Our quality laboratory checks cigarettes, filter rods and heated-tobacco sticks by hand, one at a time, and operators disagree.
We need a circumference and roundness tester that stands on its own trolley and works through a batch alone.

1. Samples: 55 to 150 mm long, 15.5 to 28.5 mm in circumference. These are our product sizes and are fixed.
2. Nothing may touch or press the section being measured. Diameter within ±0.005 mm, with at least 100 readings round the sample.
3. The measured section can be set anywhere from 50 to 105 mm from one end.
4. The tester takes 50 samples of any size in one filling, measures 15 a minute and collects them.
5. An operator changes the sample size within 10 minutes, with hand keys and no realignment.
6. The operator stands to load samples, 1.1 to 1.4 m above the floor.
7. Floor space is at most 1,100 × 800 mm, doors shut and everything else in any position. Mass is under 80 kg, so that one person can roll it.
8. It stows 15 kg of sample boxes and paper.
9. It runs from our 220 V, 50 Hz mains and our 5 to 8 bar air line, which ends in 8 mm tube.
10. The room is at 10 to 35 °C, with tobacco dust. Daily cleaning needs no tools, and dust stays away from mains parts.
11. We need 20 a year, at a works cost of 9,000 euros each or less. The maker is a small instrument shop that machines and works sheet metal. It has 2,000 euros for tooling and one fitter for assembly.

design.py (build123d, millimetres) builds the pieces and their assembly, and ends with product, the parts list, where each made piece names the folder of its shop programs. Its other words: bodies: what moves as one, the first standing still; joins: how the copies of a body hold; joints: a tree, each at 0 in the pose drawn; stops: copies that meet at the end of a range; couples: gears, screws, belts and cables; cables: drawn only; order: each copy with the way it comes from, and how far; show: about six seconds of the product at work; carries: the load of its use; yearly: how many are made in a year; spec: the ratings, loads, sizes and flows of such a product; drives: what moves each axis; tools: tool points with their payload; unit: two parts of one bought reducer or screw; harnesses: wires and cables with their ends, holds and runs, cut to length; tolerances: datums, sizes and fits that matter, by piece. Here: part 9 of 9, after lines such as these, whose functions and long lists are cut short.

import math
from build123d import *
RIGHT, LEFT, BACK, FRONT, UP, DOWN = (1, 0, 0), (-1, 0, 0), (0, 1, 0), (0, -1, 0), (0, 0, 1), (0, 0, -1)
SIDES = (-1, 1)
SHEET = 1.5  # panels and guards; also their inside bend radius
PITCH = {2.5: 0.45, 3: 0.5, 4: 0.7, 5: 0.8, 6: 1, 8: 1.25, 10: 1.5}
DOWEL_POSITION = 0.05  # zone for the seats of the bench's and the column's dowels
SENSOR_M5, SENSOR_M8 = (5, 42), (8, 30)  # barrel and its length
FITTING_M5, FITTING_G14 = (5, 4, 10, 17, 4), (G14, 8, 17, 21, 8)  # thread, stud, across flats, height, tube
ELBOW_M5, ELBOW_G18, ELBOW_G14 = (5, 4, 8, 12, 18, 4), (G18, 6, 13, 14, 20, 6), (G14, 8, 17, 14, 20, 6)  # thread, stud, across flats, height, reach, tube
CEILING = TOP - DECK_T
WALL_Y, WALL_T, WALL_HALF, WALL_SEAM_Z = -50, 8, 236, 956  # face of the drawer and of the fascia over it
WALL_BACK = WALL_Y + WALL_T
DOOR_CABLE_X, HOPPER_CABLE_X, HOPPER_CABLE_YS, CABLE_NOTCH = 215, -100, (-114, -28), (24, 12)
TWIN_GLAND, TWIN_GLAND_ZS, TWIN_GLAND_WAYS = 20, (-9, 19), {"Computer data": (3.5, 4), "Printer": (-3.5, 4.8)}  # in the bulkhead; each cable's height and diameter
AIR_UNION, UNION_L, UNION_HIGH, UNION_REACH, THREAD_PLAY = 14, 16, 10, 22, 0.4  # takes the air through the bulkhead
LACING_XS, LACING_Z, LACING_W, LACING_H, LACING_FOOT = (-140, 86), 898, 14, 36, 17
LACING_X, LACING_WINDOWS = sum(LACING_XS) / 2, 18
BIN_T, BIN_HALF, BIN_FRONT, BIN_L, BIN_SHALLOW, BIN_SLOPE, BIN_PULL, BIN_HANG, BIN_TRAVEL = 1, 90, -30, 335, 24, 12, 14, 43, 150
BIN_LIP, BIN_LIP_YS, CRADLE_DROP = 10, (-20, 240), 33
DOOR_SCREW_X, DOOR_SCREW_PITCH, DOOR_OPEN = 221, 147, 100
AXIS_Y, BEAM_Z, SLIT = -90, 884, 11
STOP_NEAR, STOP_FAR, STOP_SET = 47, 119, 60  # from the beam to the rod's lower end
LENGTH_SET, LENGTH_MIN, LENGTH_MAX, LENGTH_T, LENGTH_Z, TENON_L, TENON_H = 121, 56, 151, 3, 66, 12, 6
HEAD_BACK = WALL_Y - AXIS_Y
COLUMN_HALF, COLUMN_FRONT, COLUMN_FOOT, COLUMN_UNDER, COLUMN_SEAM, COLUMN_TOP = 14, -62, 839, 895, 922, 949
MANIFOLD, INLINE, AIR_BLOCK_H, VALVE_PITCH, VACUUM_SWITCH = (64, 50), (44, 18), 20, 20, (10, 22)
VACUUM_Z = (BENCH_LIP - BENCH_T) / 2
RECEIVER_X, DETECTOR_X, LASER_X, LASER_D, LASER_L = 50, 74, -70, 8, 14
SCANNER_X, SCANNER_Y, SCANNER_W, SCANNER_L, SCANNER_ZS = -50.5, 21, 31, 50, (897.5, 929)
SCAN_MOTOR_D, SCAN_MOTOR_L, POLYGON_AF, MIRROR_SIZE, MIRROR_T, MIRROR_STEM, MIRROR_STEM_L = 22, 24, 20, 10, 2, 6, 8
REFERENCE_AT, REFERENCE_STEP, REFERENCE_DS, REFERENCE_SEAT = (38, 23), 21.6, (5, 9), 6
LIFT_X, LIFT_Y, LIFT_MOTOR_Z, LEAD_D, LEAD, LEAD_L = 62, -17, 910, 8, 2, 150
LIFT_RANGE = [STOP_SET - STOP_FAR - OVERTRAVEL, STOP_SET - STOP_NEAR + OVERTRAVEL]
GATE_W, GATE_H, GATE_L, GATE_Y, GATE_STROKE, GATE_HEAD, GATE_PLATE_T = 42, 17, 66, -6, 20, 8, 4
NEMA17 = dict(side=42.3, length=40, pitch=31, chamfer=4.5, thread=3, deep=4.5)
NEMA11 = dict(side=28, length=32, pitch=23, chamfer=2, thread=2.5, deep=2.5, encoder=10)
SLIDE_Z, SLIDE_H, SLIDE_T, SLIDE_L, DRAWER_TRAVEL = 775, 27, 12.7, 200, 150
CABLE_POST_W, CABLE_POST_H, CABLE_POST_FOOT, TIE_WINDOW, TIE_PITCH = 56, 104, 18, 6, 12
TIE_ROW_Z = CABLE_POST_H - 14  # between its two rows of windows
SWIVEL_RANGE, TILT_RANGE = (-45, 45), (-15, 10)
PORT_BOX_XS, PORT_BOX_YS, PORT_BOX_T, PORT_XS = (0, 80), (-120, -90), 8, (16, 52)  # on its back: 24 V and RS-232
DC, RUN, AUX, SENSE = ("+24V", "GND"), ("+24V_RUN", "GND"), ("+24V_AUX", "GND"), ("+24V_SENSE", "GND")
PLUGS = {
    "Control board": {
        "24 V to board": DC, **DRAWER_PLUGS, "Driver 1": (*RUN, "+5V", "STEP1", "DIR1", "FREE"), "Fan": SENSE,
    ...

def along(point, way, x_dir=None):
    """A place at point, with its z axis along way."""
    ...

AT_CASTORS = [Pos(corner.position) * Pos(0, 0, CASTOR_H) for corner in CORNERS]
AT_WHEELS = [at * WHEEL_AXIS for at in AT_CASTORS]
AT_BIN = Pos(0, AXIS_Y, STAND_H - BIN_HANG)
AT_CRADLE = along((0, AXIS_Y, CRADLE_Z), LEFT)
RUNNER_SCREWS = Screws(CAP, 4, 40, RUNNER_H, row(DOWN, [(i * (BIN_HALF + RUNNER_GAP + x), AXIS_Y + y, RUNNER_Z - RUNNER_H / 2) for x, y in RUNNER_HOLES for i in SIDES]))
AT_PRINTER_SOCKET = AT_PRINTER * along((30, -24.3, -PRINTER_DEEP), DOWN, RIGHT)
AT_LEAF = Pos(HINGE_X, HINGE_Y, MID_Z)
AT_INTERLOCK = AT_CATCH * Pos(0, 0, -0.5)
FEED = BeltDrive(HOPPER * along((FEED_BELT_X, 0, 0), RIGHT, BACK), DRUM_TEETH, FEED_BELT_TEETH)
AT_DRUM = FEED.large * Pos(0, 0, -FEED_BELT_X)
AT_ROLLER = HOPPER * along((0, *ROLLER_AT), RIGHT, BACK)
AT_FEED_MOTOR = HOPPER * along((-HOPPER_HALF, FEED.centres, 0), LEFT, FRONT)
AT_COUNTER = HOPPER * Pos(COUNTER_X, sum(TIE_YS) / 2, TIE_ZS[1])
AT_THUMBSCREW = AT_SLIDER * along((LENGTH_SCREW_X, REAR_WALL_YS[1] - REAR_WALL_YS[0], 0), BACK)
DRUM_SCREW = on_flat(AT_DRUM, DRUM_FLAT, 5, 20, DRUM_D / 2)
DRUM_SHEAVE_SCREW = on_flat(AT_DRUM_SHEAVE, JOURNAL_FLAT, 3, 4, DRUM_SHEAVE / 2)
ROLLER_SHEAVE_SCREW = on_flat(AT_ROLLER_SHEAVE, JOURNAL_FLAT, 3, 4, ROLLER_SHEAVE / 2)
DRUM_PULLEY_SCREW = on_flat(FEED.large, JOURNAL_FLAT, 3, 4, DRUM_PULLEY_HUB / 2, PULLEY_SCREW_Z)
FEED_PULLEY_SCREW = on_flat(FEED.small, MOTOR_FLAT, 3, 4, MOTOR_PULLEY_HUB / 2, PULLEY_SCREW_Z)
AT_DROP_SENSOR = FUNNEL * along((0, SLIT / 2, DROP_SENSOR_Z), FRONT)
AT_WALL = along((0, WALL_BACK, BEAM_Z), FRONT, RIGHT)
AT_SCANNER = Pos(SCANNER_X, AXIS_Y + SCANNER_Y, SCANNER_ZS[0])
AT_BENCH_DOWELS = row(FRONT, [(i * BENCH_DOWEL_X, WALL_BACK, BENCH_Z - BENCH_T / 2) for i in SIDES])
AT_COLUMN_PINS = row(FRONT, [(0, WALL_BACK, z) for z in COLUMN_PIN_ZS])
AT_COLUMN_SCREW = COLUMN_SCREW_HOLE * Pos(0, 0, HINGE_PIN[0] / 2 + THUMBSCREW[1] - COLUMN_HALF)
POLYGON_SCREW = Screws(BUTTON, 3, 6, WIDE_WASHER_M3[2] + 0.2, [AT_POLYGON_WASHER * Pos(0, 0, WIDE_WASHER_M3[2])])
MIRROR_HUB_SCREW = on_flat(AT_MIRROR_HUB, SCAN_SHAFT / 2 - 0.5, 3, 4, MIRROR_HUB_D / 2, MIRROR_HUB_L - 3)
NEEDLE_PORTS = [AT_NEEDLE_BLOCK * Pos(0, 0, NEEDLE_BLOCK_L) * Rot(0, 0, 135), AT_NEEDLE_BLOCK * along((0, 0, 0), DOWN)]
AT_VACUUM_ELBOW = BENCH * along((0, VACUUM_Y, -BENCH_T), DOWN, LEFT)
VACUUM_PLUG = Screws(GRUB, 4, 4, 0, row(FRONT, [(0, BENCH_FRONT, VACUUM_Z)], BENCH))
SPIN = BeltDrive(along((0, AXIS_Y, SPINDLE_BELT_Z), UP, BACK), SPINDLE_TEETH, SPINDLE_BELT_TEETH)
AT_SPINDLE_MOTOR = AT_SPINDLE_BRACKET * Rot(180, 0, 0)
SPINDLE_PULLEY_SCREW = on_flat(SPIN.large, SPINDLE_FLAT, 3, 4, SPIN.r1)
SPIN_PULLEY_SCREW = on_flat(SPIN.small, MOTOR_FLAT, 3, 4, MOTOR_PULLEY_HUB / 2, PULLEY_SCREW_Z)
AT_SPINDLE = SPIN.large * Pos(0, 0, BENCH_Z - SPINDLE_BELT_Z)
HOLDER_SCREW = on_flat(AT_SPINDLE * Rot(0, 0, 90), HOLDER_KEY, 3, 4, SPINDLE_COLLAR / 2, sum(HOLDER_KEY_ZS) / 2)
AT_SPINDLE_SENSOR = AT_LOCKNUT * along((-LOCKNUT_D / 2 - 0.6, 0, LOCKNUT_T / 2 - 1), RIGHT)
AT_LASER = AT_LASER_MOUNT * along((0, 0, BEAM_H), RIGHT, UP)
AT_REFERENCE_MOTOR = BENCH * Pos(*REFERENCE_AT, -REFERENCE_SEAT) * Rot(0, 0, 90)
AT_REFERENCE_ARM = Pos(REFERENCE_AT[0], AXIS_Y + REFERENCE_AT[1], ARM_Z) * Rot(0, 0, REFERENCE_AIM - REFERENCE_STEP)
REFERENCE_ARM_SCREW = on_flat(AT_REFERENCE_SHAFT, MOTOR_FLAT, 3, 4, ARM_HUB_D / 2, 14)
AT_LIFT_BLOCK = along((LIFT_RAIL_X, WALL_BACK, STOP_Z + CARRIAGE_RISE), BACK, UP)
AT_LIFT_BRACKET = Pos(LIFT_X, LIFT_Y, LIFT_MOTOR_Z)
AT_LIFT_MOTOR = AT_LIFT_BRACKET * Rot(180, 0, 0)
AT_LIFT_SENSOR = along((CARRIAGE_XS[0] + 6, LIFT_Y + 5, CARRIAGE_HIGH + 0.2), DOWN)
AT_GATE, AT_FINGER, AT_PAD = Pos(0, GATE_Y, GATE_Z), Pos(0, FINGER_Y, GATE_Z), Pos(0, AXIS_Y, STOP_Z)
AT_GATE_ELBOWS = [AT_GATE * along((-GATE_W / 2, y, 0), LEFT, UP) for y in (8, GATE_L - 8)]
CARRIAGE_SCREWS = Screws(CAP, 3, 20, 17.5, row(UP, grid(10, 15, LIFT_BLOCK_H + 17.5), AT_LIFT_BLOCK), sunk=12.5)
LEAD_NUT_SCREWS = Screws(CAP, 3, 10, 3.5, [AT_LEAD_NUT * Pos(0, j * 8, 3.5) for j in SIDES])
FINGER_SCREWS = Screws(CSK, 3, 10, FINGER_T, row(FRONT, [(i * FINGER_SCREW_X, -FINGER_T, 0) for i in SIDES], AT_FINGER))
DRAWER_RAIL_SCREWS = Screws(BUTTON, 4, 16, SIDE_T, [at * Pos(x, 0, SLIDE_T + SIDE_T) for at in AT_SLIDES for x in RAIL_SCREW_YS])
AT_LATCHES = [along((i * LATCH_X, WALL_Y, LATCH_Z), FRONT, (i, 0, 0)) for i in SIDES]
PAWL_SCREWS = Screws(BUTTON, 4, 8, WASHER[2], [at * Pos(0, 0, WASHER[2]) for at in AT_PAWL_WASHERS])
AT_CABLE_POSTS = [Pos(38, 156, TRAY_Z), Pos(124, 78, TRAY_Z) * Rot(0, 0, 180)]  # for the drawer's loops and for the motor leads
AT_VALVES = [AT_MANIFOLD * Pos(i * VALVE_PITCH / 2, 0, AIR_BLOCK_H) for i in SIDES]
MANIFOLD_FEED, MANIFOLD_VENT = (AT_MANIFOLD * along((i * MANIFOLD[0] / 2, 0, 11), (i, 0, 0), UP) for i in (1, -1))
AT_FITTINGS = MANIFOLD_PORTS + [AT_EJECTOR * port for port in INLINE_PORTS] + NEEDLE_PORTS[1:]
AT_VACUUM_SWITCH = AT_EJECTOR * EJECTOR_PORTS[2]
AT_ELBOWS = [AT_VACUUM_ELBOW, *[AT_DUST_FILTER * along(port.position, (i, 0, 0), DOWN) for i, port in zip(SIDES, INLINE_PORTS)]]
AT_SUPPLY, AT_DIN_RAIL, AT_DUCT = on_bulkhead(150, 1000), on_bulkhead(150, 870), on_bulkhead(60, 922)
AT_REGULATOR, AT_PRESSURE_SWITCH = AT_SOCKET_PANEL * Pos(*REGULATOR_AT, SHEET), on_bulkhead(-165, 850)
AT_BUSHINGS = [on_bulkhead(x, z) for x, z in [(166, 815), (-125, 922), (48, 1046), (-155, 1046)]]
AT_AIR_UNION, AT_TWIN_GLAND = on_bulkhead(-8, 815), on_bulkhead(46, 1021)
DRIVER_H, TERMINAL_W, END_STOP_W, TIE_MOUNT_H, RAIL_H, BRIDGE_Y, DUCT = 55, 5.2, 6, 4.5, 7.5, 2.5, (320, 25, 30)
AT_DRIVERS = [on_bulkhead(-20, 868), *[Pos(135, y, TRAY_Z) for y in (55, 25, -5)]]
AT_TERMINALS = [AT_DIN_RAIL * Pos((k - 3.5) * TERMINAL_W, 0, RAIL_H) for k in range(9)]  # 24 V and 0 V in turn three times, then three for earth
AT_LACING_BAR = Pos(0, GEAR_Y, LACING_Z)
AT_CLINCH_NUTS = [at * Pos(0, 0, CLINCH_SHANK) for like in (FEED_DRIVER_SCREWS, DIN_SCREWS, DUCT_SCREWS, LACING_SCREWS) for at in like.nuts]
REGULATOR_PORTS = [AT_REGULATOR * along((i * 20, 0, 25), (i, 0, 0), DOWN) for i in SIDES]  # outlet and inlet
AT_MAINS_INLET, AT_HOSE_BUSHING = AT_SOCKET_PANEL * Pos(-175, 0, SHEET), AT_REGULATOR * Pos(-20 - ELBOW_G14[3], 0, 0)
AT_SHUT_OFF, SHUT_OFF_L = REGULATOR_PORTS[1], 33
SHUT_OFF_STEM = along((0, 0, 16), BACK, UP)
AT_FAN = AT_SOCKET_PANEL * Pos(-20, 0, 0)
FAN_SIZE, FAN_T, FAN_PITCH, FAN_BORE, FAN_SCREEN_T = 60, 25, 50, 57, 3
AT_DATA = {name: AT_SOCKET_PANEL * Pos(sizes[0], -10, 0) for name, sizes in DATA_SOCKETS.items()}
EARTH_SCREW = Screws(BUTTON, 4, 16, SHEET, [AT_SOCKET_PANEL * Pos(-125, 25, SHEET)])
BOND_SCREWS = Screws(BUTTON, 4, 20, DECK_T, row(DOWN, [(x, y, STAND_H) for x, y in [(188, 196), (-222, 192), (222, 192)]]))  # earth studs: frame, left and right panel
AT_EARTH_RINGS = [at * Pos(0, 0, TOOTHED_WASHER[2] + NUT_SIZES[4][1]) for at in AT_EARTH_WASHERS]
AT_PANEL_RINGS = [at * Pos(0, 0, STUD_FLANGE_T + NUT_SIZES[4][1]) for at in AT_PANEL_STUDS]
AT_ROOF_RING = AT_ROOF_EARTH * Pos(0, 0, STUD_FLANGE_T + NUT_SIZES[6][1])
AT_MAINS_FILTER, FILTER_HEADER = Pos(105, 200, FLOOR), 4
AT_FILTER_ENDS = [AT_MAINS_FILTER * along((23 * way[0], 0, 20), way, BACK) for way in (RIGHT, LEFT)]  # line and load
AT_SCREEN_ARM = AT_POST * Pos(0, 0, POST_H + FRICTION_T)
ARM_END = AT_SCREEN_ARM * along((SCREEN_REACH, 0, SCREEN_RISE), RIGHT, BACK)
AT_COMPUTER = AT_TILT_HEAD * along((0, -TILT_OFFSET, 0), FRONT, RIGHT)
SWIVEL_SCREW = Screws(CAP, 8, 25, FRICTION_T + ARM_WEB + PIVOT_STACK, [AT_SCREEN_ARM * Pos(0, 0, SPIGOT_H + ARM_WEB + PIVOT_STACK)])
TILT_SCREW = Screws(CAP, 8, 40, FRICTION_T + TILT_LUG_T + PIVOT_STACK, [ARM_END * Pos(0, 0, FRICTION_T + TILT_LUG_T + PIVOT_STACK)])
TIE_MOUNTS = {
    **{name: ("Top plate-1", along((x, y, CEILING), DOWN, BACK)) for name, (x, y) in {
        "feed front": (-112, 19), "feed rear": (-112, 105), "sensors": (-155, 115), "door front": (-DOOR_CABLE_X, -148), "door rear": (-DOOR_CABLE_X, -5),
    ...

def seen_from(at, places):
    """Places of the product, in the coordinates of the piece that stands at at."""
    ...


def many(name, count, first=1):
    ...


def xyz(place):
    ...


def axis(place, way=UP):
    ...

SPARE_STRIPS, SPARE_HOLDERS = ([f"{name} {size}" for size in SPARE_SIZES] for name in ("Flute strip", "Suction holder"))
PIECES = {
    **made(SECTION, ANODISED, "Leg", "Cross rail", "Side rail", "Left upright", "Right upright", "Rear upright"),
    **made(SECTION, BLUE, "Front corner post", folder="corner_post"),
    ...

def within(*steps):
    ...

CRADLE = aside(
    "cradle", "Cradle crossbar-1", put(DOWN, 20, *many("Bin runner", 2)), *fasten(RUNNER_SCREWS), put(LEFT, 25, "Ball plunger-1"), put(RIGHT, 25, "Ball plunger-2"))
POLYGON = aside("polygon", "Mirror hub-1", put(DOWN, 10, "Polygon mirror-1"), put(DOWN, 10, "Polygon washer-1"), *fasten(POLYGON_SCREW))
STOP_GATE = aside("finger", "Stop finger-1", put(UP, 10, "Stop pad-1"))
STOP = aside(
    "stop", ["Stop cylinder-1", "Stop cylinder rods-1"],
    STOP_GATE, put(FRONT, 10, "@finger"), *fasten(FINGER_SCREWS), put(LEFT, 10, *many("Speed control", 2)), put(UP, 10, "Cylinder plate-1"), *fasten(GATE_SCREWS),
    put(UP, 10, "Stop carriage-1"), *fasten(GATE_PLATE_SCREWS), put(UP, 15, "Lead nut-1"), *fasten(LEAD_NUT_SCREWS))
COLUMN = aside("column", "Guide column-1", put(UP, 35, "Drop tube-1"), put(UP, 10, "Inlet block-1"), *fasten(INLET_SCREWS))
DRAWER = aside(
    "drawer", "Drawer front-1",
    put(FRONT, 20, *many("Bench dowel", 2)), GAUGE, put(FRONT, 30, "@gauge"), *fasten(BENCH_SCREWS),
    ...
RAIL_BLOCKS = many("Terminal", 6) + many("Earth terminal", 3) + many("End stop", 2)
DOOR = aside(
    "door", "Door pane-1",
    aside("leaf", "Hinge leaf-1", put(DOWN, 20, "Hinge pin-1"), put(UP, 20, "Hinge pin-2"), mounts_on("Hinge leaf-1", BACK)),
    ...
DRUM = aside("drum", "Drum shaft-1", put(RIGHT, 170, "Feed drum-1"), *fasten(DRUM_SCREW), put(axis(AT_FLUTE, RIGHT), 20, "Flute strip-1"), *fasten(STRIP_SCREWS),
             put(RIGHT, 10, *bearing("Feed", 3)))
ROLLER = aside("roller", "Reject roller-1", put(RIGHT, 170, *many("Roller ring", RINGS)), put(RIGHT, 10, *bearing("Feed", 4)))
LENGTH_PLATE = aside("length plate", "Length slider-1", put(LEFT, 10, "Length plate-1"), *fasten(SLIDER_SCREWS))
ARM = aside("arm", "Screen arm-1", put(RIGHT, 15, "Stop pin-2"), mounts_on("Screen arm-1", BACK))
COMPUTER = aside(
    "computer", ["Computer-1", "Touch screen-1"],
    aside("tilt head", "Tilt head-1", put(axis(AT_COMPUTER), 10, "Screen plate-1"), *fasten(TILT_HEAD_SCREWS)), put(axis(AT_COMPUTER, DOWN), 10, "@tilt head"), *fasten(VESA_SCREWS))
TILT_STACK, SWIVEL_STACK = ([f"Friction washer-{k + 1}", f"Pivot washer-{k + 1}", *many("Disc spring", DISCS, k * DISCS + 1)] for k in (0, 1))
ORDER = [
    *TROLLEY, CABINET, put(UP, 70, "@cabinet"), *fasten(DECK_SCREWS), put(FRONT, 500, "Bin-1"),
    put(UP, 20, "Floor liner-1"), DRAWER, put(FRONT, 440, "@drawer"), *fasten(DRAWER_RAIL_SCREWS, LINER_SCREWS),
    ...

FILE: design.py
# What moves
ON_DRAWER = {
    **{f"latch {k}": [f"Latch stem-{k}", f"Latch knob-{k}", f"Latch pawl-{k}", f"Washer M4-{k}", PAWL_SCREWS.copies[k - 1]] for k in (1, 2)},
    "spindle": ["Spindle-1", "Suction holder-1", "Wave washer-1", "Spindle pulley-1", "Spindle locknut-1", *many("Spindle bearing inner ring", 2), *SPINDLE_PULLEY_SCREW.copies, *HOLDER_SCREW.copies],
    "spindle rotor": ["Stepper shaft-2", "Motor pulley-2", *SPIN_PULLEY_SCREW.copies],
    "polygon": ["Scanner shaft-1", *within(POLYGON), *MIRROR_HUB_SCREW.copies],
    "reference": ["Reference shaft-1", "Reference arm-1", "Small standard-1", "Large standard-1", *REFERENCE_ARM_SCREW.copies],
    "column": within(COLUMN),
    "column screw": ["Thumbscrew-2"],
    "lead screw": ["Lead screw-1"],
    "stop gate": ["Stop cylinder rods-1", *within(STOP_GATE), *FINGER_SCREWS.copies],
}
ON_DRAWER["stop lift"] = ["Lift block-1", *CARRIAGE_SCREWS.copies, *[name for name in within(STOP) if name not in ON_DRAWER["stop gate"]]]
BODIES = {
    "frame": ["Base plate-1"],
    **{f"castor {k}": [f"Castor fork-{k}", f"Castor pedal-{k}"] for k in (1, 2, 3, 4)},
    **{f"wheel {k}": [f"Castor wheel-{k}", f"Castor tyre-{k}"] for k in (1, 2, 3, 4)},
    "door": [name for name in within(DOOR) if not name.startswith("Hinge lug")],
    "bin cradle": within(CRADLE),
    "bin": ["Bin-1"],
    "fan": ["Fan rotor-1"],
    "air shut-off": ["Shut-off handle-1"],
    "drum": [*within(DRUM)[:-1], "Drum sheave-1", "Drum pulley-1", "Feed bearing inner ring-1", *DRUM_SHEAVE_SCREW.copies, *DRUM_PULLEY_SCREW.copies],
    "roller": [*within(ROLLER)[:-1], "Roller sheave-1", "Feed bearing inner ring-2", *ROLLER_SHEAVE_SCREW.copies],
    "feed rotor": ["Stepper shaft-1", "Motor pulley-1", *FEED_PULLEY_SCREW.copies],
    "length plate": within(LENGTH_PLATE),
    "thumbscrew": ["Thumbscrew-1"],
    "screen swivel": [*within(ARM), "Arm plug-1", "Plug ring-1", "Friction disc-1", *TILT_STACK, *TILT_SCREW.copies],
    "screen tilt": within(COMPUTER),
    "drawer": [*many("Slide inner", 2), *DRAWER_RAIL_SCREWS.copies, *[name for name in within(DRAWER) if not any(name in body for body in ON_DRAWER.values())]],
    **ON_DRAWER,
}


def joint(kind, name, on, place, way=None, **more):
    return {"name": name, "type": kind, "on": on, "moves": name, "at": xyz(place), "axis": list(way or axis(place)), **more}


def drive(name, case, output, rated, peak, speed):
    return {"joint": name, "by": [case, output], "rated": rated, "peak": peak, "speed": speed, "brake": False}


# Hoses and wiring
def end(on, by, place, **more):
    return {"on": on, "by": by, "at": xyz(place), "out": axis(place), **more}


def plug(board, name):
    return {"board": f"{board} board-1", "ref": f"J{list(PLUGS[board + ' board']).index(name) + 1}", "keyed": "label", "fitted_in_place": True}


def fitting(number):
    return end(f"Fitting M5-{number}", "fitting", AT_FITTINGS[number - 1] * Pos(0, 0, FITTING_M5[3]))


def elbow(name, at, sizes):
    return end(name, "fitting", at * along((sizes[4], 0, sizes[3]), RIGHT))


def tail(name, at, sizes):
    return end(name, "lead", at * along((0, 0, -sizes[1] - 3), DOWN))


def terminals(first, count, way):
    at = AT_TERMINALS[first - 1]
    return end(RAIL_BLOCKS[first - 1], "ferrule", at * along(((count - 1) * TERMINAL_W / 2, 24 * way[1], 14), way), pitch=TERMINAL_W, row=axis(at, RIGHT))


def supply(pin, way=UP):
    return end("Supply terminals-1", "ferrule", AT_SUPPLY * along((77.5, 9.5 * pin - 50, 9), RIGHT), pitch=9.5, row=way)


def poles(driver, x):
    return end(f"Stepper driver-{driver}", "ferrule", AT_DRIVERS[driver - 1] * Pos(x, 0, DRIVER_H), pitch=5.08, row=axis(AT_DRIVERS[driver - 1], RIGHT))


def tie(mount, across, beside=0):
    seat = TIE_MOUNTS[mount][1] * along((0, beside, TIE_MOUNT_H + across / 2), RIGHT)
    return {"tie": f"Tie mount-{list(TIE_MOUNTS).index(mount) + 1}", "at": xyz(seat), "along": axis(seat)}


def post_tie(number, x, y, way, above=0):
    seat = AT_CABLE_POSTS[number - 1] * along((x * TIE_PITCH, y, TIE_ROW_Z + way[2] * TIE_PITCH / 2 + above), way)
    return {"tie": f"Cable post-{number}", "at": xyz(seat), "along": axis(seat)}


def laced(bridge, across):
    return {"tie": "Lacing bar-1", "at": xyz(AT_LACING_BAR * Pos(LACING_X + bridge * TIE_PITCH, LACING_H + SHEET + across / 2)), "along": UP}

def gland(name):
    seat = AT_TWIN_GLAND * Pos(0, TWIN_GLAND_WAYS[name][0], TWIN_GLAND_ZS[1] - 6)
    return {"by": "Twin gland-1", "at": xyz(seat), "along": axis(seat)}


def holder(hold):
    return hold.get("tie") or hold["by"]


def line(name, after, start, *branches, trunk=(), lay=None, **carries):
    """A harness from its end a. Trunk and branches list free lengths, points and holds; the trunk stops at a hold, each branch at an end: b, c, d."""
    ends = {"a": start, **{letter: branch[-1] for letter, branch in zip("bcd", branches)}}
    ways = [["a", *trunk]] * bool(trunk) + [[trunk[-1] if trunk else "a", *branch[:-1], letter] for letter, branch in zip("bcd", branches)]
    holds = {holder(item): item for way in ways for item in way if isinstance(item, dict)}
    runs = [{"via": [holder(item) if isinstance(item, dict) else item for item in way], **(lay or {})} for way in ways]
    return {"name": name, "after": after, "ends": ends, "holds": holds, "runs": runs, **carries}


def hose(d, *way):
    return line(*way, cables=[{"kind": {4: "PU hose 4x2.5", 6: "PU hose 6x4"}[d], "d": d, "from": "a", "to": "b"}])


def singles(nets, size, colours, amps, to="b", first=1):
    return [[net, f"a.{first + k}", f"{to}.{k + 1}", f"{size} {colour}", amps] for k, (net, colour) in enumerate(zip(nets, colours))]


def board_line(board, name, *branches, **more):
    return line(name, {"Control": "@sockets", "Gauge": "@tray"}[board], plug(board, name), *branches, **more)


def sheathed(board, name, kind, amps, pins=range(1, 6)):
    what, d, colours = kind
    cores = [[net, str(k + 1), str(pin), colour, amps if net == "GND" or net[0] == "+" else 0.01] for k, (net, pin, colour) in enumerate(zip(PLUGS[f"{board} board"][name], pins, colours))]
    return [{"kind": what, "d": d, "from": "a", "to": "b", "cores": cores}]


def cable(board, name, kind, amps, via, **more):
    return board_line(board, name, via, cables=sheathed(board, name, kind, amps, **more))


def twisted(board, name, amps, via):
    return board_line(board, name, via, lay=TWISTED, wires=singles(PLUGS[f"{board} board"][name], "AWG26", RED_BLACK, amps))


def driver_lead(board, driver, power, signals, trunk=()):
    nets = PLUGS[f"{board} board"][f"Driver {driver}"]
    return board_line(board, f"Driver {driver}", [*power, poles(driver, 3.8)], [*signals, poles(driver, -21.5)], trunk=trunk, lay=TWISTED,
                      wires=singles(nets[:2], "AWG22", RED_BLACK, 0.8) + singles(nets[2:], "AWG26", ("orange", "yellow", "green", "violet"), 0.03, "c", 3))


def motor_lead(name, after, motor, at, size, amps, via, driver):
    socket = end(motor, "JST PH 6", at * along((0, -size["side"] / 2 - 5, 4.5 - size["length"]), FRONT), row=axis(at, RIGHT), keyed="label")
    coils = [("A+", 1, "black"), ("A-", 3, "green"), ("B+", 4, "red"), ("B-", 6, "blue")]
    return line(name, after, socket, [*via, poles(driver, 19)], lay=SLEEVED,
                wires=[[f"M{driver}{net}", f"a.{pin}", f"b.{k + 1}", f"AWG24 {colour}", amps] for k, (net, pin, colour) in enumerate(coils)])


def data_lead(name, kind, amps, via, **more):
    return cable("Control", name, kind, amps, [*via, end(f"{name} socket-1", "lead", AT_DATA[name] * along((0, 0, -28), DOWN))], **more)


TWISTED, SLEEVED, DRESSED, RED_BLACK = {"cover": "twisted"}, {"cover": "sleeve"}, {"dressed": True}, ("red", "black")
DIN_COLOURS = ("white", "brown", "green", "yellow", "grey")
SENSOR_CABLE, FINE_SENSOR_CABLE = ((f"3x{mm2} cable", d, ("brown", "blue", "black")) for mm2, d in ((0.14, 3.5), (0.08, 2.9)))
DATA_CABLE, SERIAL_CABLE = ((kind, 4, DIN_COLOURS) for kind in ("4x0.08 screened twisted-pair cable", "3x0.14 screened cable"))
COUNTER_PLUGS = [{"by": "M8 3", "at": [-158, HOPPER_CABLE_YS[0], CEILING - 22], "out": way, "mates": other} for way, other in ((LEFT, "Counter lead.a"), (RIGHT, "Rod counter.b"))]
SWITCH_PORTS = [end("Pressure switch-1", "fitting", AT_PRESSURE_SWITCH * along((26 * way[0], 0, 10), way)) for way in (RIGHT, LEFT)]
FILTER_TABS = [end(f"Filter terminals-{k + 1}", "spade 6.3", at * Pos(0, 0, FILTER_HEADER), pitch=16, row=BACK) for k, at in enumerate(AT_FILTER_ENDS)]
FRAME_RINGS = [end(name, "ring M4", at, out=way, row=UP) for name, at, way in zip(BOND_SCREWS.copies, AT_EARTH_RINGS[1:], (LEFT, BACK, BACK))]
EARTH_STUDS = dict(zip([*many("Earth stud", 3), "Roof earth stud-1"], [*many("Side panel", 2), "Rear cover-1", "Top plate-1"]))
PANEL_RINGS = [end(stud, "ring M4", at * along((0, 0, 0), RIGHT), row=axis(at)) for stud, at in zip(EARTH_STUDS, AT_PANEL_RINGS)]
ROOF_RING = end("Roof earth stud-1", "ring M6", AT_ROOF_RING * along((0, 0, 0), (1, 1, 0)), row=DOWN)
EARTH_RINGS = [end(EARTH_SCREW.copies[0], "ring M4", AT_EARTH_RINGS[0] * along((0, 0, 0), way), row=FRONT) for way in (BACK, RIGHT)]
VALVE_LEADS = [end(f"Solenoid valve-{k + 1}", "lead", at * Pos(0, 28, 33)) for k, at in enumerate(AT_VALVES)]
VACUUM_ENDS = [elbow(f"Elbow M5-{k + 1}", at, ELBOW_M5) for k, at in enumerate(AT_ELBOWS)]  # bench, and the dust filter's inlet and outlet
COMPUTER_PORTS = [end("Computer-1", by, AT_COMPUTER * along((x, sum(PORT_BOX_YS) / 2, -PORT_BOX_T), DOWN), row=RIGHT, fitted_in_place=True)
                  for by, x in zip(("pluggable 3.81 2", "D-sub 9"), PORT_XS)]
MAINS, EARTH = singles(("L", "N"), "0.75 mm2", ("brown", "blue"), 1.4), [["PE", "a.1", "b.1", "0.75 mm2 green-yellow"]]
HOSES = [
    hose(6, "Air to switch", "@sockets", elbow("Elbow G14-1", REGULATOR_PORTS[0], ELBOW_G14), [148, [-150, 232, 780], [-205, 190, 780], tie("air in", 6), 56, SWITCH_PORTS[0]]),
    hose(6, "Air to bulkhead", "@sockets", SWITCH_PORTS[1], [120, [-85, 182, 832], end("Air union-1", "fitting", AT_AIR_UNION * along((UNION_REACH, 0, UNION_HIGH), RIGHT))]),
    hose(6, "Air to drawer", "Fascia-1", end("Air union-1", "fitting", AT_AIR_UNION * along((0, 0, -UNION_L), DOWN)),
         [132, [-24, 128, 842], tie("air", 6), 330, [-45, 148, 965], [-70, 125, 985], [-94, 115, 900], elbow("Elbow G18-1", MANIFOLD_FEED, ELBOW_G18)]),
    hose(4, "Air to needle", "@tray", fitting(3), [145, [-108, 30, 776], [-66, -2, 792], fitting(6)]),
    hose(4, "Air to ejector", "@tray", elbow("Needle valve-1", NEEDLE_PORTS[0], ELBOW_M5), [142, [-77, -105, 773], [-70, -60, 772], [-70, -35, 772], fitting(5)]),
    hose(4, "Vacuum to filter", "@tray", fitting(4), [149, [-190, -4, 792], [-160, -8, 845], tie("ejector", 4), 90, [-160, -22, 922], [-176, -20, 936], VACUUM_ENDS[2]]),
    hose(4, "Vacuum to holder", "@tray", VACUUM_ENDS[1],
         [100, [-176, -18, 856], [-160, -28, 830], tie("vacuum", 4), 220, [-85, -32, 822], [-62, -16, 822], [-50, -35, 822], [-50, -95, 822], [-40, -116, 838], VACUUM_ENDS[0]]),
    hose(4, "Stop back", "@tray", fitting(1), [310, [-160, 42, 790], [-150, 25, 860], [-90, 10, 905], [-40, 2, 870], elbow("Speed control-1", AT_GATE_ELBOWS[0], ELBOW_M5)]),
    hose(4, "Stop forward", "@tray", fitting(2), [280, [-140, 45, 790], [-132, 48, 860], [-85, 52, 900], [-40, 52, 870], elbow("Speed control-2", AT_GATE_ELBOWS[1], ELBOW_M5)]),
]
POWER_WIRING = [
    line("Earth to stud", "@sockets", end("Mains inlet-1", "spade 4.8", AT_MAINS_INLET * along((0, -11.5, -24), DOWN)), [90, [150, 218, 785], EARTH_RINGS[0]], wires=EARTH),
    line("Earth to rail", "@sockets", EARTH_RINGS[1], [90, [105, 225, 815], terminals(9, 1, FRONT)], wires=EARTH),
    line("Earth to filter", "@sockets", terminals(7, 1, FRONT), [110, [160, 200, 770], end("Mains filter-1", "spade 6.3", AT_MAINS_FILTER * along((23, 0, 9), RIGHT))], wires=EARTH),
    line("Earth to frame", "@sockets", terminals(8, 1, FRONT), [104, [136, 184, 805], [150, 186, 765], FRAME_RINGS[0]], wires=EARTH),
    *[line(f"Earth to {side} panel", "@sockets", FRAME_RINGS[k + 1], [145, [i * 225, 218, 785], [i * 255, 192, 815], PANEL_RINGS[k]], wires=EARTH)
      for k, (i, side) in enumerate(zip(SIDES, ("left", "right")))],  # the panels' ends go on later, as each panel is fitted
    line("Earth to rear cover", "@sockets", terminals(9, 1, BACK),
         [135, [122, 186, 912], [135, 177, 926], tie("cover earth", 2.4), 145, [262, 190, 922], [228, 215, 923], [222, 248, 925], PANEL_RINGS[2]], wires=EARTH),
    line("Earth to top plate", "@sockets", terminals(8, 1, BACK),
         [128, [133, 186, 912], [150, 190, 928], [205, 180, 926], tie("cover earth", 2.4, -2.5), 62, [255, 175, 940], tie("roof earth", 2.4),
          118, [250, 178, 1030], [230, 197, 1055], ROOF_RING], wires=EARTH),
    line("Earth to supply", "@sockets", terminals(7, 1, BACK), [171, [139, 191, 922], [60, 193, 922], [58, 193, 950], [52, 188, 978], supply(3)], lay={**DRESSED, "in": "Wire duct-1"}, wires=EARTH),
    line("Mains to filter", "@sockets", end("Mains inlet-1", "spade 4.8", AT_MAINS_INLET * along((0, 17.5, -24), DOWN), pitch=8, row=LEFT),
         [85, [175, 200, 790], FILTER_TABS[0]], lay=SLEEVED, wires=MAINS),
    line("Mains to supply", "@sockets", FILTER_TABS[1], [110, [45, 192, 795], tie("mains", 5.8), 130, [40, 183, 905], [40, 183, 940], supply(1.5)], lay=SLEEVED, wires=MAINS),
    line("24 V to rail", "@sockets", terminals(3, 2, BACK), [234, [160, 186, 908], [158, 181, 922], [80, 181, 922], [80, 186, 942], [42, 202, 955], [42, 185, 1002], supply(5.5, DOWN)],
         lay=DRESSED, wires=singles(DC, "1 mm2", RED_BLACK, 6)),
    line("24 V to board", "@sockets", terminals(5, 2, FRONT), [148, [135, 203, 825], [85, 208, 845], laced(8, 4.8), 100, [30, 228, 945], plug("Control", "24 V to board")],
         lay=TWISTED, wires=singles(DC, "0.75 mm2", RED_BLACK, 4.5)),
    line("Computer power", "@sockets", terminals(1, 2, FRONT),
         [148, [166, 172, 815], [166, 150, 816], [166, 137, 840], tie("power low", 5.6), 97, tie("power high", 5.6),
          310, [203, 130, 1050], [203, 130, 1075], [203, 152, 1100], [215, 175, 1140], [250, 155, 1188], tie("arm", 5.6, 2.8), 195, [320, 160, 1248], [370, 170, 1215], COMPUTER_PORTS[0]],
         cables=[{"kind": "2x0.75 cable", "d": 5.6, "from": "a", "to": "b", "cores": [[net, pin, pin, colour, 1.5] for net, pin, colour in zip(DC, "12", RED_BLACK)]}]),
]
CABINET_WIRING = [
    # laid with the roof; its plug goes into the motor through the hatch in the hopper's back
    motor_lead("Feed motor", "@roof", "Stepper motor-1", AT_FEED_MOTOR, NEMA17, 1.7, [149, [-100, -28, 1070], [-103, -12, 1038], tie("feed front", 4.8), 88, tie("feed rear", 4.8),
                                                                                    335, [-120, 135, 1020], [-125, 135, 945], [-125, 166, 922], [-110, 225, 910], [-60, 244, 875]], 1),
    driver_lead("Control", 1, [135, [-27, 225, 945], [-24, 245, 890]], [140, [-20, 225, 945], [0, 245, 890]]),
    twisted("Control", "Fan", 0.1, [105, [5, 215, 945], laced(7, 2), 110, [66, 222, 830], end("Fan frame-1", "lead", AT_FAN * along((-FAN_SIZE / 2, 15, 3 - FAN_T), LEFT))]),
    cable("Control", "Pressure switch", SENSOR_CABLE, 0.02,
          [149, [-105, 222, 955], [-158, 195, 950], tie("pressure", 3.5), 58, end("Pressure switch-1", "lead", AT_PRESSURE_SWITCH * along((0, 15, 28), BACK))]),
    cable("Control", "Door interlock", FINE_SENSOR_CABLE, 0.03,
          [145, [-136, 208, 1046], [-159, 175, 1048], [-159, 155, 1048], tie("sensors", 2.9, 3.3), 146, tie("door rear", 2.9), 146, tie("door front", 2.9), 125, [-222, -215, 1045],
           tie("post", 2.9), 110, [-228, -208, 918], [-230, -212, 950], tail("Door interlock-1", AT_INTERLOCK, SENSOR_M8)]),
    cable("Control", "Rod counter", SENSOR_CABLE, 0.02,
          [140, [-134, 208, 1039], [-155, 175, 1046], [-155, 155, 1046], tie("sensors", 3.5), 146, tie("door rear", 3.5, -3.3), 68,
           tie("counter", 3.5, -3.3), 62, COUNTER_PLUGS[0]]),
    line("Counter lead", "@hopper", COUNTER_PLUGS[1],  # unplugged behind the door, it lifts out with the hopper
         [140, [-104, -114, 1046], [-100, -114, 1067], [-85, -118, 1105], end("Rod counter-1", "lead", AT_COUNTER * along((0, 12, 0), DOWN))],
         cables=sheathed("Control", "Rod counter", SENSOR_CABLE, 0.02)),
    cable("Control", "Drop sensor", SENSOR_CABLE, 0.02,
          [145, [-132, 208, 1032], [-151, 175, 1044], [-151, 155, 1044], tie("sensors", 3.5, -3.6), 147, [-105, 68, 1045], tie("drop", 3.5), 140, [-45, 0, 1040], [-5, -22, 996],
           tail("Drop sensor-1", AT_DROP_SENSOR, SENSOR_M8)]),
    cable("Control", "Printer", ("4x0.25 cable", 4.8, DIN_COLOURS), 0.65,
          [105, [20, 222, 1016], gland("Printer"), 140, [46, 155, 1017], [62, 110, 1035], tie("printer rear", 4.8), 135, tie("printer middle", 4.8), 68,
           tie("printer front", 4.8), 240, [215, -150, 1005], [220, -220, 1050], tie("leaf", 4.8), 149, [215, -225, 962], [185, -180, 962],
           end("Printer-1", "JST XH 4", AT_PRINTER_SOCKET, row=RIGHT)]),
    cable("Control", "Computer data", SERIAL_CABLE, 0.01,
          [120, [15, 226, 1025], gland("Computer data"), 130, [47, 156, 1023], [78, 133, 1015], tie("data", 4),
           335, [185, 135, 1030], [197, 130, 1075], [197, 152, 1100], [208, 177, 1142], [247, 156, 1192], tie("arm", 4, -2.2), 225, [320, 165, 1255], [400, 185, 1215], COMPUTER_PORTS[1]], pins=(2, 3, 5)),
    cable("Control", "Drawer power", ("3x0.75 cable", 5.7, (*RED_BLACK, "pink")), 2.2,
          [90, [28, 240, 1049], tie("board", 5.7, -3), 100, [51, 166, 1049], tie("drawer", 5.7, -3),
           265, [51, 70, 1010], [50, 120, 920], post_tie(1, 1, -SHEET - 2.9, UP), 67, plug("Gauge", "Drawer power")]),
    cable("Control", "Drawer link", ("4x0.25 screened twisted-pair cable", 5.3, DIN_COLOURS), 0.2,
          [125, [10, 246, 1052], tie("board", 5.3, 3), 98, [45, 166, 1049], tie("drawer", 5.3, 3),
           265, [40, 70, 1010], [30, 120, 920], post_tie(1, -1, -SHEET - 2.7, UP), 75, plug("Gauge", "Drawer link")]),
    data_lead("USB", (*DATA_CABLE[:2], ("white", "green", "yellow", "brown")), 0.1, [77, laced(-4, 4), 142, [-72, 208, 860], [-45, 205, 808]]),  # D- and D+ share a pair
    data_lead("Network", DATA_CABLE, 0.01, [77, laced(-6, 4), 140, [-92, 207, 830]], pins=(1, 2, 3, 6)),  # 100BASE-TX
    data_lead("Serial", SERIAL_CABLE, 0.01, [77, laced(-8, 4), 135, [-122, 207, 830]], pins=(2, 3, 5)),  # TIA-574, female, for a straight cable
]
DRAWER_WIRING = [
    motor_lead("Spindle motor", "@tray", "Stepper motor-2", AT_SPINDLE_MOTOR, NEMA17, 1.7, [149, [20, 35, 905], [65, 58, 875], post_tie(2, 1.5, 2.1, RIGHT, -2.1), 78, [145, 62, 842]], 2),
    motor_lead("Lift motor", "@tray", "Lift motor-1", AT_LIFT_MOTOR, NEMA17, 1.7, [145, [68, 45, 925], post_tie(2, 1.5, 2.1, RIGHT, 2.1), 95, [148, 40, 845]], 3),
    motor_lead("Reference motor", "@tray", "Reference motor-1", AT_REFERENCE_MOTOR, NEMA11, 0.67,
               [135, [72, -60, 843], [72, -57, 865], [72, -54, 882], [73, -42, 886], [90, -30, 884], tie("wall right", 4.8), 90, [152, -20, 860]], 4),
    driver_lead("Gauge", 2, [149, [72, 90, 822], [85, 62, 832]], [125, [72, 90, 818], [82, 62, 828]]),
    driver_lead("Gauge", 3, [100, [98, 38, 820], [120, 32, 838]], [70, [96, 34, 822]], [95, [70, 100, 808], tie("drivers", 4.4, -2.3)]),
    driver_lead("Gauge", 4, [115, [95, 15, 815], [120, 2, 838]], [90, [97, 5, 822]], [82, [70, 90, 803], tie("drivers", 4.4, 2.3)]),
    board_line("Gauge", "Valves", *[[length, [-105, 146, 795], [lead["at"][0] + 15, 144, 826], lead] for length, lead in zip((122, 102), VALVE_LEADS)],
               trunk=[80, [-52, 146, 803], tie("valves", 3.6)], lay=TWISTED,
               wires=[wire for k, to in enumerate("bc") for wire in singles(PLUGS["Gauge board"]["Valves"][2 * k:], "AWG26", RED_BLACK, 0.05, to, 2 * k + 1)]),
    twisted("Gauge", "Scanner", 0.2, [121, [-66, 110, 795], tie("tray", 2, 4.6), 140, [-82, 5, 795], tie("wall left", 2, -3), 135, [-75, -30, 920], [SCANNER_X, -38, 923.5],
                                      end("Scanner motor-1", "lead", AT_SCANNER * along((0, 0, SCAN_MOTOR_L + 1), BACK))]),
    twisted("Gauge", "Laser", 0.03, [101, [-64, 100, 792], tie("tray", 2, 2.5), 140, [-79, 5, 795], tie("wall left", 2, 3), 80, [-82, -32, 884], [-78, -46, 885], [-82, -68, BEAM_Z],
                                     end("Laser-1", "lead", AT_LASER * along((0, 0, -LASER_L / 2), DOWN))]),
    cable("Gauge", "Spindle home", FINE_SENSOR_CABLE, 0.02,
          [120, [-55, 100, 796], [-73, 95, 776], tie("tray", 2.9), 149, [-74, 0, 795], [-71, -30, 843], tie("bench", 2.9), 34, tail("Home sensor-1", AT_SPINDLE_SENSOR, SENSOR_M5)]),
    cable("Gauge", "Lift home", FINE_SENSOR_CABLE, 0.02,
          [125, [-40, 94, 798], [-68, 85, 775], tie("tray", 2.9, -3), 140, [-76, 5, 797], tie("wall left", 2.9), 140, [-75, -34, 930], tie("wall top", 2.9), 85, [20, -20, 942],
           tail("Home sensor-2", AT_LIFT_SENSOR, SENSOR_M5)]),
    cable("Gauge", "Vacuum switch", FINE_SENSOR_CABLE, 0.02,
          [135, [-25, 80, 808], [-72, 66, 785], tie("switch", 2.9), 65, end("Vacuum switch-1", "lead", AT_VACUUM_SWITCH * Pos(0, 0, VACUUM_SWITCH[1]))]),
    board_line("Gauge", "Reed switches", [165, [22, 88, 830], [40, 76, 855], [55, 62, 835], end("Stop cylinder-1", "lead", AT_GATE * along((GATE_W / 2 + 3, 53, 4), RIGHT))], lay=SLEEVED,
               wires=singles(PLUGS["Gauge board"]["Reed switches"], "AWG26 flex", ("brown", "blue") * 2, 0.01)),
    cable("Gauge", "Encoder", ("5x0.08 cable", 3.7, DIN_COLOURS), 0.02,
          [125, [60, 72, 808], [76, 45, 775], tie("tray right", 3.7), 150, [84, -15, 785], [80, -46, 805], [60, -72, 806],
           end("Reference motor-1", "lead", AT_REFERENCE_MOTOR * along((0, 0, -NEMA11["length"] - NEMA11["encoder"]), DOWN))]),
    cable("Gauge", "Detector", ("3x0.08 screened cable", 3.6, DIN_COLOURS), 0.01,
          [135, [55, 72, 812], [80, 45, 778], tie("tray right", 3.6, -3.8), 100, tie("detector", 3.6), 110, [92, -22, 878], [75, -46, 885], plug("Detector", "Detector")]),
]

THREAD_LOCKED = {
    "Screen post-1": [SWIVEL_SCREW], "Screen arm-1": [TILT_SCREW], "Mirror hub-1": [POLYGON_SCREW, MIRROR_HUB_SCREW], "Reference arm-1": [REFERENCE_ARM_SCREW],
    "Feed drum-1": [DRUM_SCREW], "Drum sheave-1": [DRUM_SHEAVE_SCREW], "Roller sheave-1": [ROLLER_SHEAVE_SCREW], "Drum pulley-1": [DRUM_PULLEY_SCREW],
    "Motor pulley-1": [FEED_PULLEY_SCREW], "Motor pulley-2": [SPIN_PULLEY_SCREW], "Spindle pulley-1": [SPINDLE_PULLEY_SCREW],
    "Stop cylinder rods-1": [FINGER_SCREWS], "Gauge bench-1": [VACUUM_PLUG]}
product = {
    "name": "Circumference and roundness tester for cigarettes and filter rods",
    "yearly": 20,
    "pieces": PIECES,
    "bodies": BODIES,
    "joins": [
        *[[name, "Top plate-1", "press"] for name in many("Hopper pin", 4)],
        *[[name, "Hinge leaf-1", "press"] for name in many("Hinge pin", 2)],
        *[[name, "Drawer front-1", "press"] for name in many("Bench dowel", 2) + many("Column pin", 2)],
        *[[f"Cradle pin-{k}", f"Cradle hanger-{k}", "press"] for k in (1, 2)],
        ["Lower lift stop-1", "Drawer plate-1", "press"], ["Upper lift stop-1", "Lift motor bracket-1", "press"],
        ["Stop pin-1", "Screen post-1", "press"], ["Stop pin-2", "Screen arm-1", "press"],
        *[[f"Feed bearing outer ring-{k}", "Left cheek-1", "press"] for k in (1, 2)],
        *[[f"Feed bearing inner ring-{k}", "Drum shaft-1" if k % 2 else "Reject roller-1", "press"] for k in (1, 2, 3, 4)],
        *[[f"{name}-1", "Size rack-1", "rests"] for name in SPARE_HOLDERS + SPARE_STRIPS],
        *[[name, "Gauge bench-1", "press"] for name in many("Spindle bearing outer ring", 2)],
        ["Lantern ring-1", "Gauge bench-1", "press"], *[[name, "Lantern ring-1", "press"] for name in many("Spindle seal", 2)],
        ["Touch screen-1", "Computer-1", "glue"], ["Stop pad-1", "Stop finger-1", "press"],  # the pad's barb also catches
        ["Plug ring-1", "Screen arm-1", "press"], ["Arm plug-1", "Plug ring-1", "press"],  # the friction of the squeezed ring
        *[[name, "Catch bar-1", "glue"] for name in many("Magnet", 2)],
        ["Collimator lens-1", "Scanner wall-1", "glue"], ["Scanner window-1", "Scanner wall-1", "glue"], ["Receiver lens-1", "Lens mount-1", "glue"],
        ["Folding mirror-1", "Mirror post-1", "glue"], ["Mirror post-1", "Gauge bench-1", "glue"], ["Drop tube-1", "Guide column-1", "glue"],
        ["Small standard-1", "Reference arm-1", "glue"], ["Large standard-1", "Reference arm-1", "glue"],
        *[[name, host, "glue"] for host, sets in THREAD_LOCKED.items() for like in sets for name in like.copies],
        *[[name, f"Latch stem-{k}", "glue"] for k in (1, 2) for name in (f"Latch knob-{k}", PAWL_SCREWS.copies[k - 1])], ["Spindle locknut-1", "Spindle-1", "glue"],
        *[[f"Castor stem-{k}", f"Leg-{k}", "glue"] for k in (1, 2, 3, 4)],
        *[[name, "Bulkhead-1", "press"] for name in many("Clinch nut", len(AT_CLINCH_NUTS))],
        *[[stud, plate, "weld"] for name, plate in (("Shelf stud", "Shelf-1"), ("Roof stud", "Top plate-1")) for stud in many(name, 4)],
        *[[stud, panel, "weld"] for stud, panel in EARTH_STUDS.items()],
        *[[f"Side handle-{k}", f"Side panel-{k}", "snap"] for k in (1, 2)], ["Hose bushing-1", "Socket panel-1", "snap"], ["Post bushing-1", "Top plate-1", "snap"],
        *[[name, "Bulkhead-1", "snap"] for name in many("Cable bushing", len(AT_BUSHINGS))], *[[name, "Top plate-1", "snap"] for name in many("Deck bushing", 2)],
        *[[name, "DIN rail-1", "snap"] for name in RAIL_BLOCKS], ["Duct cover-1", "Wire duct-1", "snap"], ["Filter cover-1", "Dust screen-1", "snap"],
        *[[f"Terminal bridge-{k}", f"Terminal-{k + 2}", "press"] for k in (1, 2)],
        *[[f"Tie mount-{k + 1}", on, "glue"] for k, (on, _) in enumerate(TIE_MOUNTS.values())],
    ],
    "joints": [
        *[joint("hinge", f"castor {k + 1}", "frame", at) for k, at in enumerate(AT_CASTORS)],
        *[joint("hinge", f"wheel {k + 1}", f"castor {k + 1}", at) for k, at in enumerate(AT_WHEELS)],
        joint("hinge", "door", "frame", AT_LEAF, range=[0, DOOR_OPEN], holds_by="hand"),  # it swings freely, but two magnets keep it shut
        joint("hinge", "bin cradle", "frame", AT_CRADLE, range=[0, CRADLE_DROP], holds_by=["Pot magnet-1", "Cradle crossbar-1"]),
        joint("slide", "bin", "bin cradle", AT_BIN, FRONT, range=[0, BIN_TRAVEL], comes_out=True, holds_by=["Ball plunger-1", "Bin-1"]),  # a second plunger presses from the other side
        joint("hinge", "fan", "frame", AT_FAN),
        joint("hinge", "air shut-off", "frame", AT_SHUT_OFF * SHUT_OFF_STEM, range=[0, 90]),
        joint("hinge", "drum", "frame", AT_DRUM),
        joint("hinge", "roller", "frame", AT_ROLLER),
        joint("hinge", "feed rotor", "frame", FEED.small, RIGHT),
        joint("slide", "length plate", "frame", AT_THUMBSCREW, RIGHT, range=[LENGTH_SET - LENGTH_MAX, LENGTH_SET - LENGTH_MIN], after={"thumbscrew": 180}, holds_by=["Thumbscrew-1", "Hopper back-1"]),
        joint("screw", "thumbscrew", "length plate", AT_THUMBSCREW, range=[0, 15 * 360], pitch=PITCH[4], comes_out=True),
        joint("hinge", "screen swivel", "frame", AT_SCREEN_ARM, range=list(SWIVEL_RANGE), holds_by=["Thrust washer-1", "Screen arm-1"]),
        joint("hinge", "screen tilt", "screen swivel", ARM_END, range=list(TILT_RANGE), holds_by=["Friction disc-1", "Tilt head-1"]),
        joint("slide", "drawer", "frame", Pos(0, WALL_BACK, SLIDE_Z), FRONT, range=[0, DRAWER_TRAVEL], after={"door": DOOR_OPEN, "latch 1": 90, "latch 2": 90}),
        *[joint("hinge", f"latch {k + 1}", "drawer", at, (0, -i, 0), range=[0, 90], holds_by=[f"Latch housing-{k + 1}", f"Latch stem-{k + 1}"]) for k, (i, at) in enumerate(zip(SIDES, AT_LATCHES))],
        joint("slide", "column", "drawer", AT_COLUMN_PINS[1], range=[0, HEAD_BACK - COLUMN_FRONT], comes_out=True, after={"door": DOOR_OPEN, "column screw": 180}, holds_by=["Thumbscrew-2", "Column pin-2"]),
        joint("screw", "column screw", "column", AT_COLUMN_SCREW, range=[0, 16 * 360], pitch=PITCH[4], comes_out=True),
        joint("hinge", "spindle", "drawer", AT_SPINDLE),
        joint("hinge", "spindle rotor", "drawer", SPIN.small, UP),
        joint("hinge", "polygon", "drawer", AT_SCANNER, DOWN),
        joint("hinge", "reference", "drawer", AT_REFERENCE_ARM, range=[0, 2 * REFERENCE_STEP]),
        joint("slide", "stop lift", "drawer", AT_LIFT_BLOCK, UP, range=LIFT_RANGE),
        joint("hinge", "lead screw", "drawer", AT_LIFT_BRACKET),
        joint("slide", "stop gate", "stop lift", AT_GATE, BACK, range=[0, GATE_STROKE]),
    ],

    "stops": [
        {"joint": "bin cradle", "at": 0, "between": ["Cradle crossbar-1", "Pot magnet-1"]},
        {"joint": "bin cradle", "at": CRADLE_DROP, "between": ["Bin runner-1", "Base plate-1"]},
        {"joint": "bin", "at": 0, "between": ["Bin-1", RUNNER_SCREWS.copies[0]]},
        {"joint": "door", "at": 0, "between": ["Door strike-1", "Catch bar-1"]},
        {"joint": "door", "at": DOOR_OPEN, "between": ["Hinge leaf-1", "Front corner post-2"]},
        *[{"joint": "screen swivel", "at": at, "between": ["Screen arm-1", "Stop pin-1"]} for at in SWIVEL_RANGE],
        *[{"joint": "screen tilt", "at": at, "between": ["Tilt head-1", "Stop pin-2"]} for at in TILT_RANGE],
        {"joint": "stop lift", "at": LIFT_RANGE[0], "between": ["Stop carriage-1", "Lower lift stop-1"]},
        {"joint": "stop lift", "at": LIFT_RANGE[1], "between": [LEAD_NUT_SCREWS.copies[0], "Upper lift stop-1"]},
    ],
    "couples": [
        {"follows": "feed rotor", "drive": "drum", "between": ["Motor pulley-1", "Drum pulley-1"], "belt": "Feed belt-1"},
        {"follows": "roller", "drive": "drum", "between": ["Roller sheave-1", "Drum sheave-1"], "belt": "Round belt-1"},
        {"follows": "spindle rotor", "drive": "spindle", "between": ["Motor pulley-2", "Spindle pulley-1"], "belt": "Spindle belt-1"},
        {"follows": "lead screw", "drive": "stop lift", "ratio": -360 / LEAD, "between": ["Lead screw-1", "Lead nut-1"], "unit": True},
    ],
    "drives": [
        drive("drum", "Stepper motor-1", "Stepper shaft-1", 0.6, 1.0, 180),
        drive("spindle", "Stepper motor-2", "Stepper shaft-2", 0.7, 1.2, 360),
        drive("stop lift", "Lift motor-1", "Lead screw-1", 100, 200, 25),
        drive("stop gate", "Stop cylinder-1", "Stop cylinder rods-1", 40, 60, 200),
        drive("reference", "Reference motor-1", "Reference shaft-1", 0.04, 0.06, 90),
        drive("polygon", "Scanner motor-1", "Scanner shaft-1", 0.004, 0.008, 18000),
        drive("fan", "Fan frame-1", "Fan rotor-1", 0.002, 0.003, 21000),
    ],
    "tools": [{"on": "Stop pad-1", "at": xyz(AT_PAD), "payload_kg": 0.08}],  # a steel standard rod, 9 x 150
    # Supplies
    #   220 V 50 Hz, 1.4 A: mains inlet (switch, fuse T2 A), mains filter, power supply
    #   earth: by the socket panel's stud to the earth terminals, and on to filter, supply, rear cover, top plate and frame, and from the frame to both side panels
    #   24 V, 6.5 A: power supply, terminals, and on to computer (1.5 A) and control board (4.5 A)
    #   24 V run, fuse 4 A: by the control board's relay, which the door interlock opens, to driver 1 and the gauge board, which feeds drivers 2 to 4, scanner and valves
    #   24 V aux, fuse 2 A: printer, and the 5 V and 3.3 V regulators of both boards; fan and sensors behind a resettable fuse on each
    #   air 5 to 8 bar, 80 l/min: venting shut-off valve, filter regulator (4 bar), pressure switch, valve manifold; hose 6 x 4
    # Signals and air
    #   control board: rod counter, drop sensor, door interlock, pressure switch, driver 1; RS-232 to computer and printer; the three rear sockets; RS-485 to the gauge board
    #   gauge board: laser, detector board, home sensors, reference encoder, reed switches, vacuum switch, two valves, drivers 2 to 4
    #   valve 1 (5/2): stop cylinder, by two speed controls; valve 2: needle valve and ejector, which sucks on the holder through the dust filter; hose 4 x 2.5
    #   the vacuum switch tells that the rod is held; when valve 2 shuts, the vacuum vents through the ejector's silencer
    "cables": [],
    "harnesses": HOSES + POWER_WIRING + CABINET_WIRING + DRAWER_WIRING,
    "order": ORDER,
    "show": [
        {"move": {"screen swivel": -20, "screen tilt": -8, "bin cradle": CRADLE_DROP}, "seconds": 1},
        {"move": {"stop lift": -40, "drum": 360}, "seconds": 2.4},
        {"move": {"spindle": 360, "polygon": 1440, "fan": 1440}, "seconds": 1, "steady": True},
        {"move": {"stop gate": GATE_STROKE, "reference": 2 * REFERENCE_STEP}, "seconds": 0.5},
        {"move": {"stop gate": 0, "reference": 0}, "seconds": 0.5},
        {"move": {"door": DOOR_OPEN, "latch 1": 90, "latch 2": 90, "bin cradle": 0}, "seconds": 1},
        {"move": {"drawer": DRAWER_TRAVEL, "bin": BIN_TRAVEL}, "seconds": 1.2},
    ],
    "carries": [{"on": ["Shelf-1"], "newtons": 150}],
    "tolerances": {"Drawer front": {"features": [{"at": xyz(pin * Pos(0, 0, WALL_T / 2)), "position": DOWEL_POSITION}
                                                 for pin in seen_from(AT_WALL, AT_BENCH_DOWELS + AT_COLUMN_PINS)]}},
    "spec": {
        "size": [850, 600, 1445],
        "grams": 68000,
        "volts": 220,
        "watts": 150,
        "mates": [["Screen plate-1", "VESA 100"], ["Leg-1", "slot I8"], ["Lift motor bracket-1", "NEMA 17 mount"], ["Shut-off valve-1", "G1/4 port"], ["Supply fitting-1", "push-in 8"]],
        "work": [{"drive": "stop lift", "by": "motor", "out": "stop lift", "travel": STOP_FAR - STOP_NEAR, "newtons": 10, "rated": 100},
                 {"drive": "stop gate", "by": "fluid", "out": "stop gate", "travel": GATE_STROKE, "newtons": 5, "rated": 40}],
        "flows": [{"of": "air", "bar": 0.6, "in": xyz(AT_SPINDLE * Pos(0, 0, VACUUM_Z)), "out": xyz(AT_VACUUM_ELBOW * Pos(10, 0, 12))}],  # the suction, below the room's pressure
    },
}
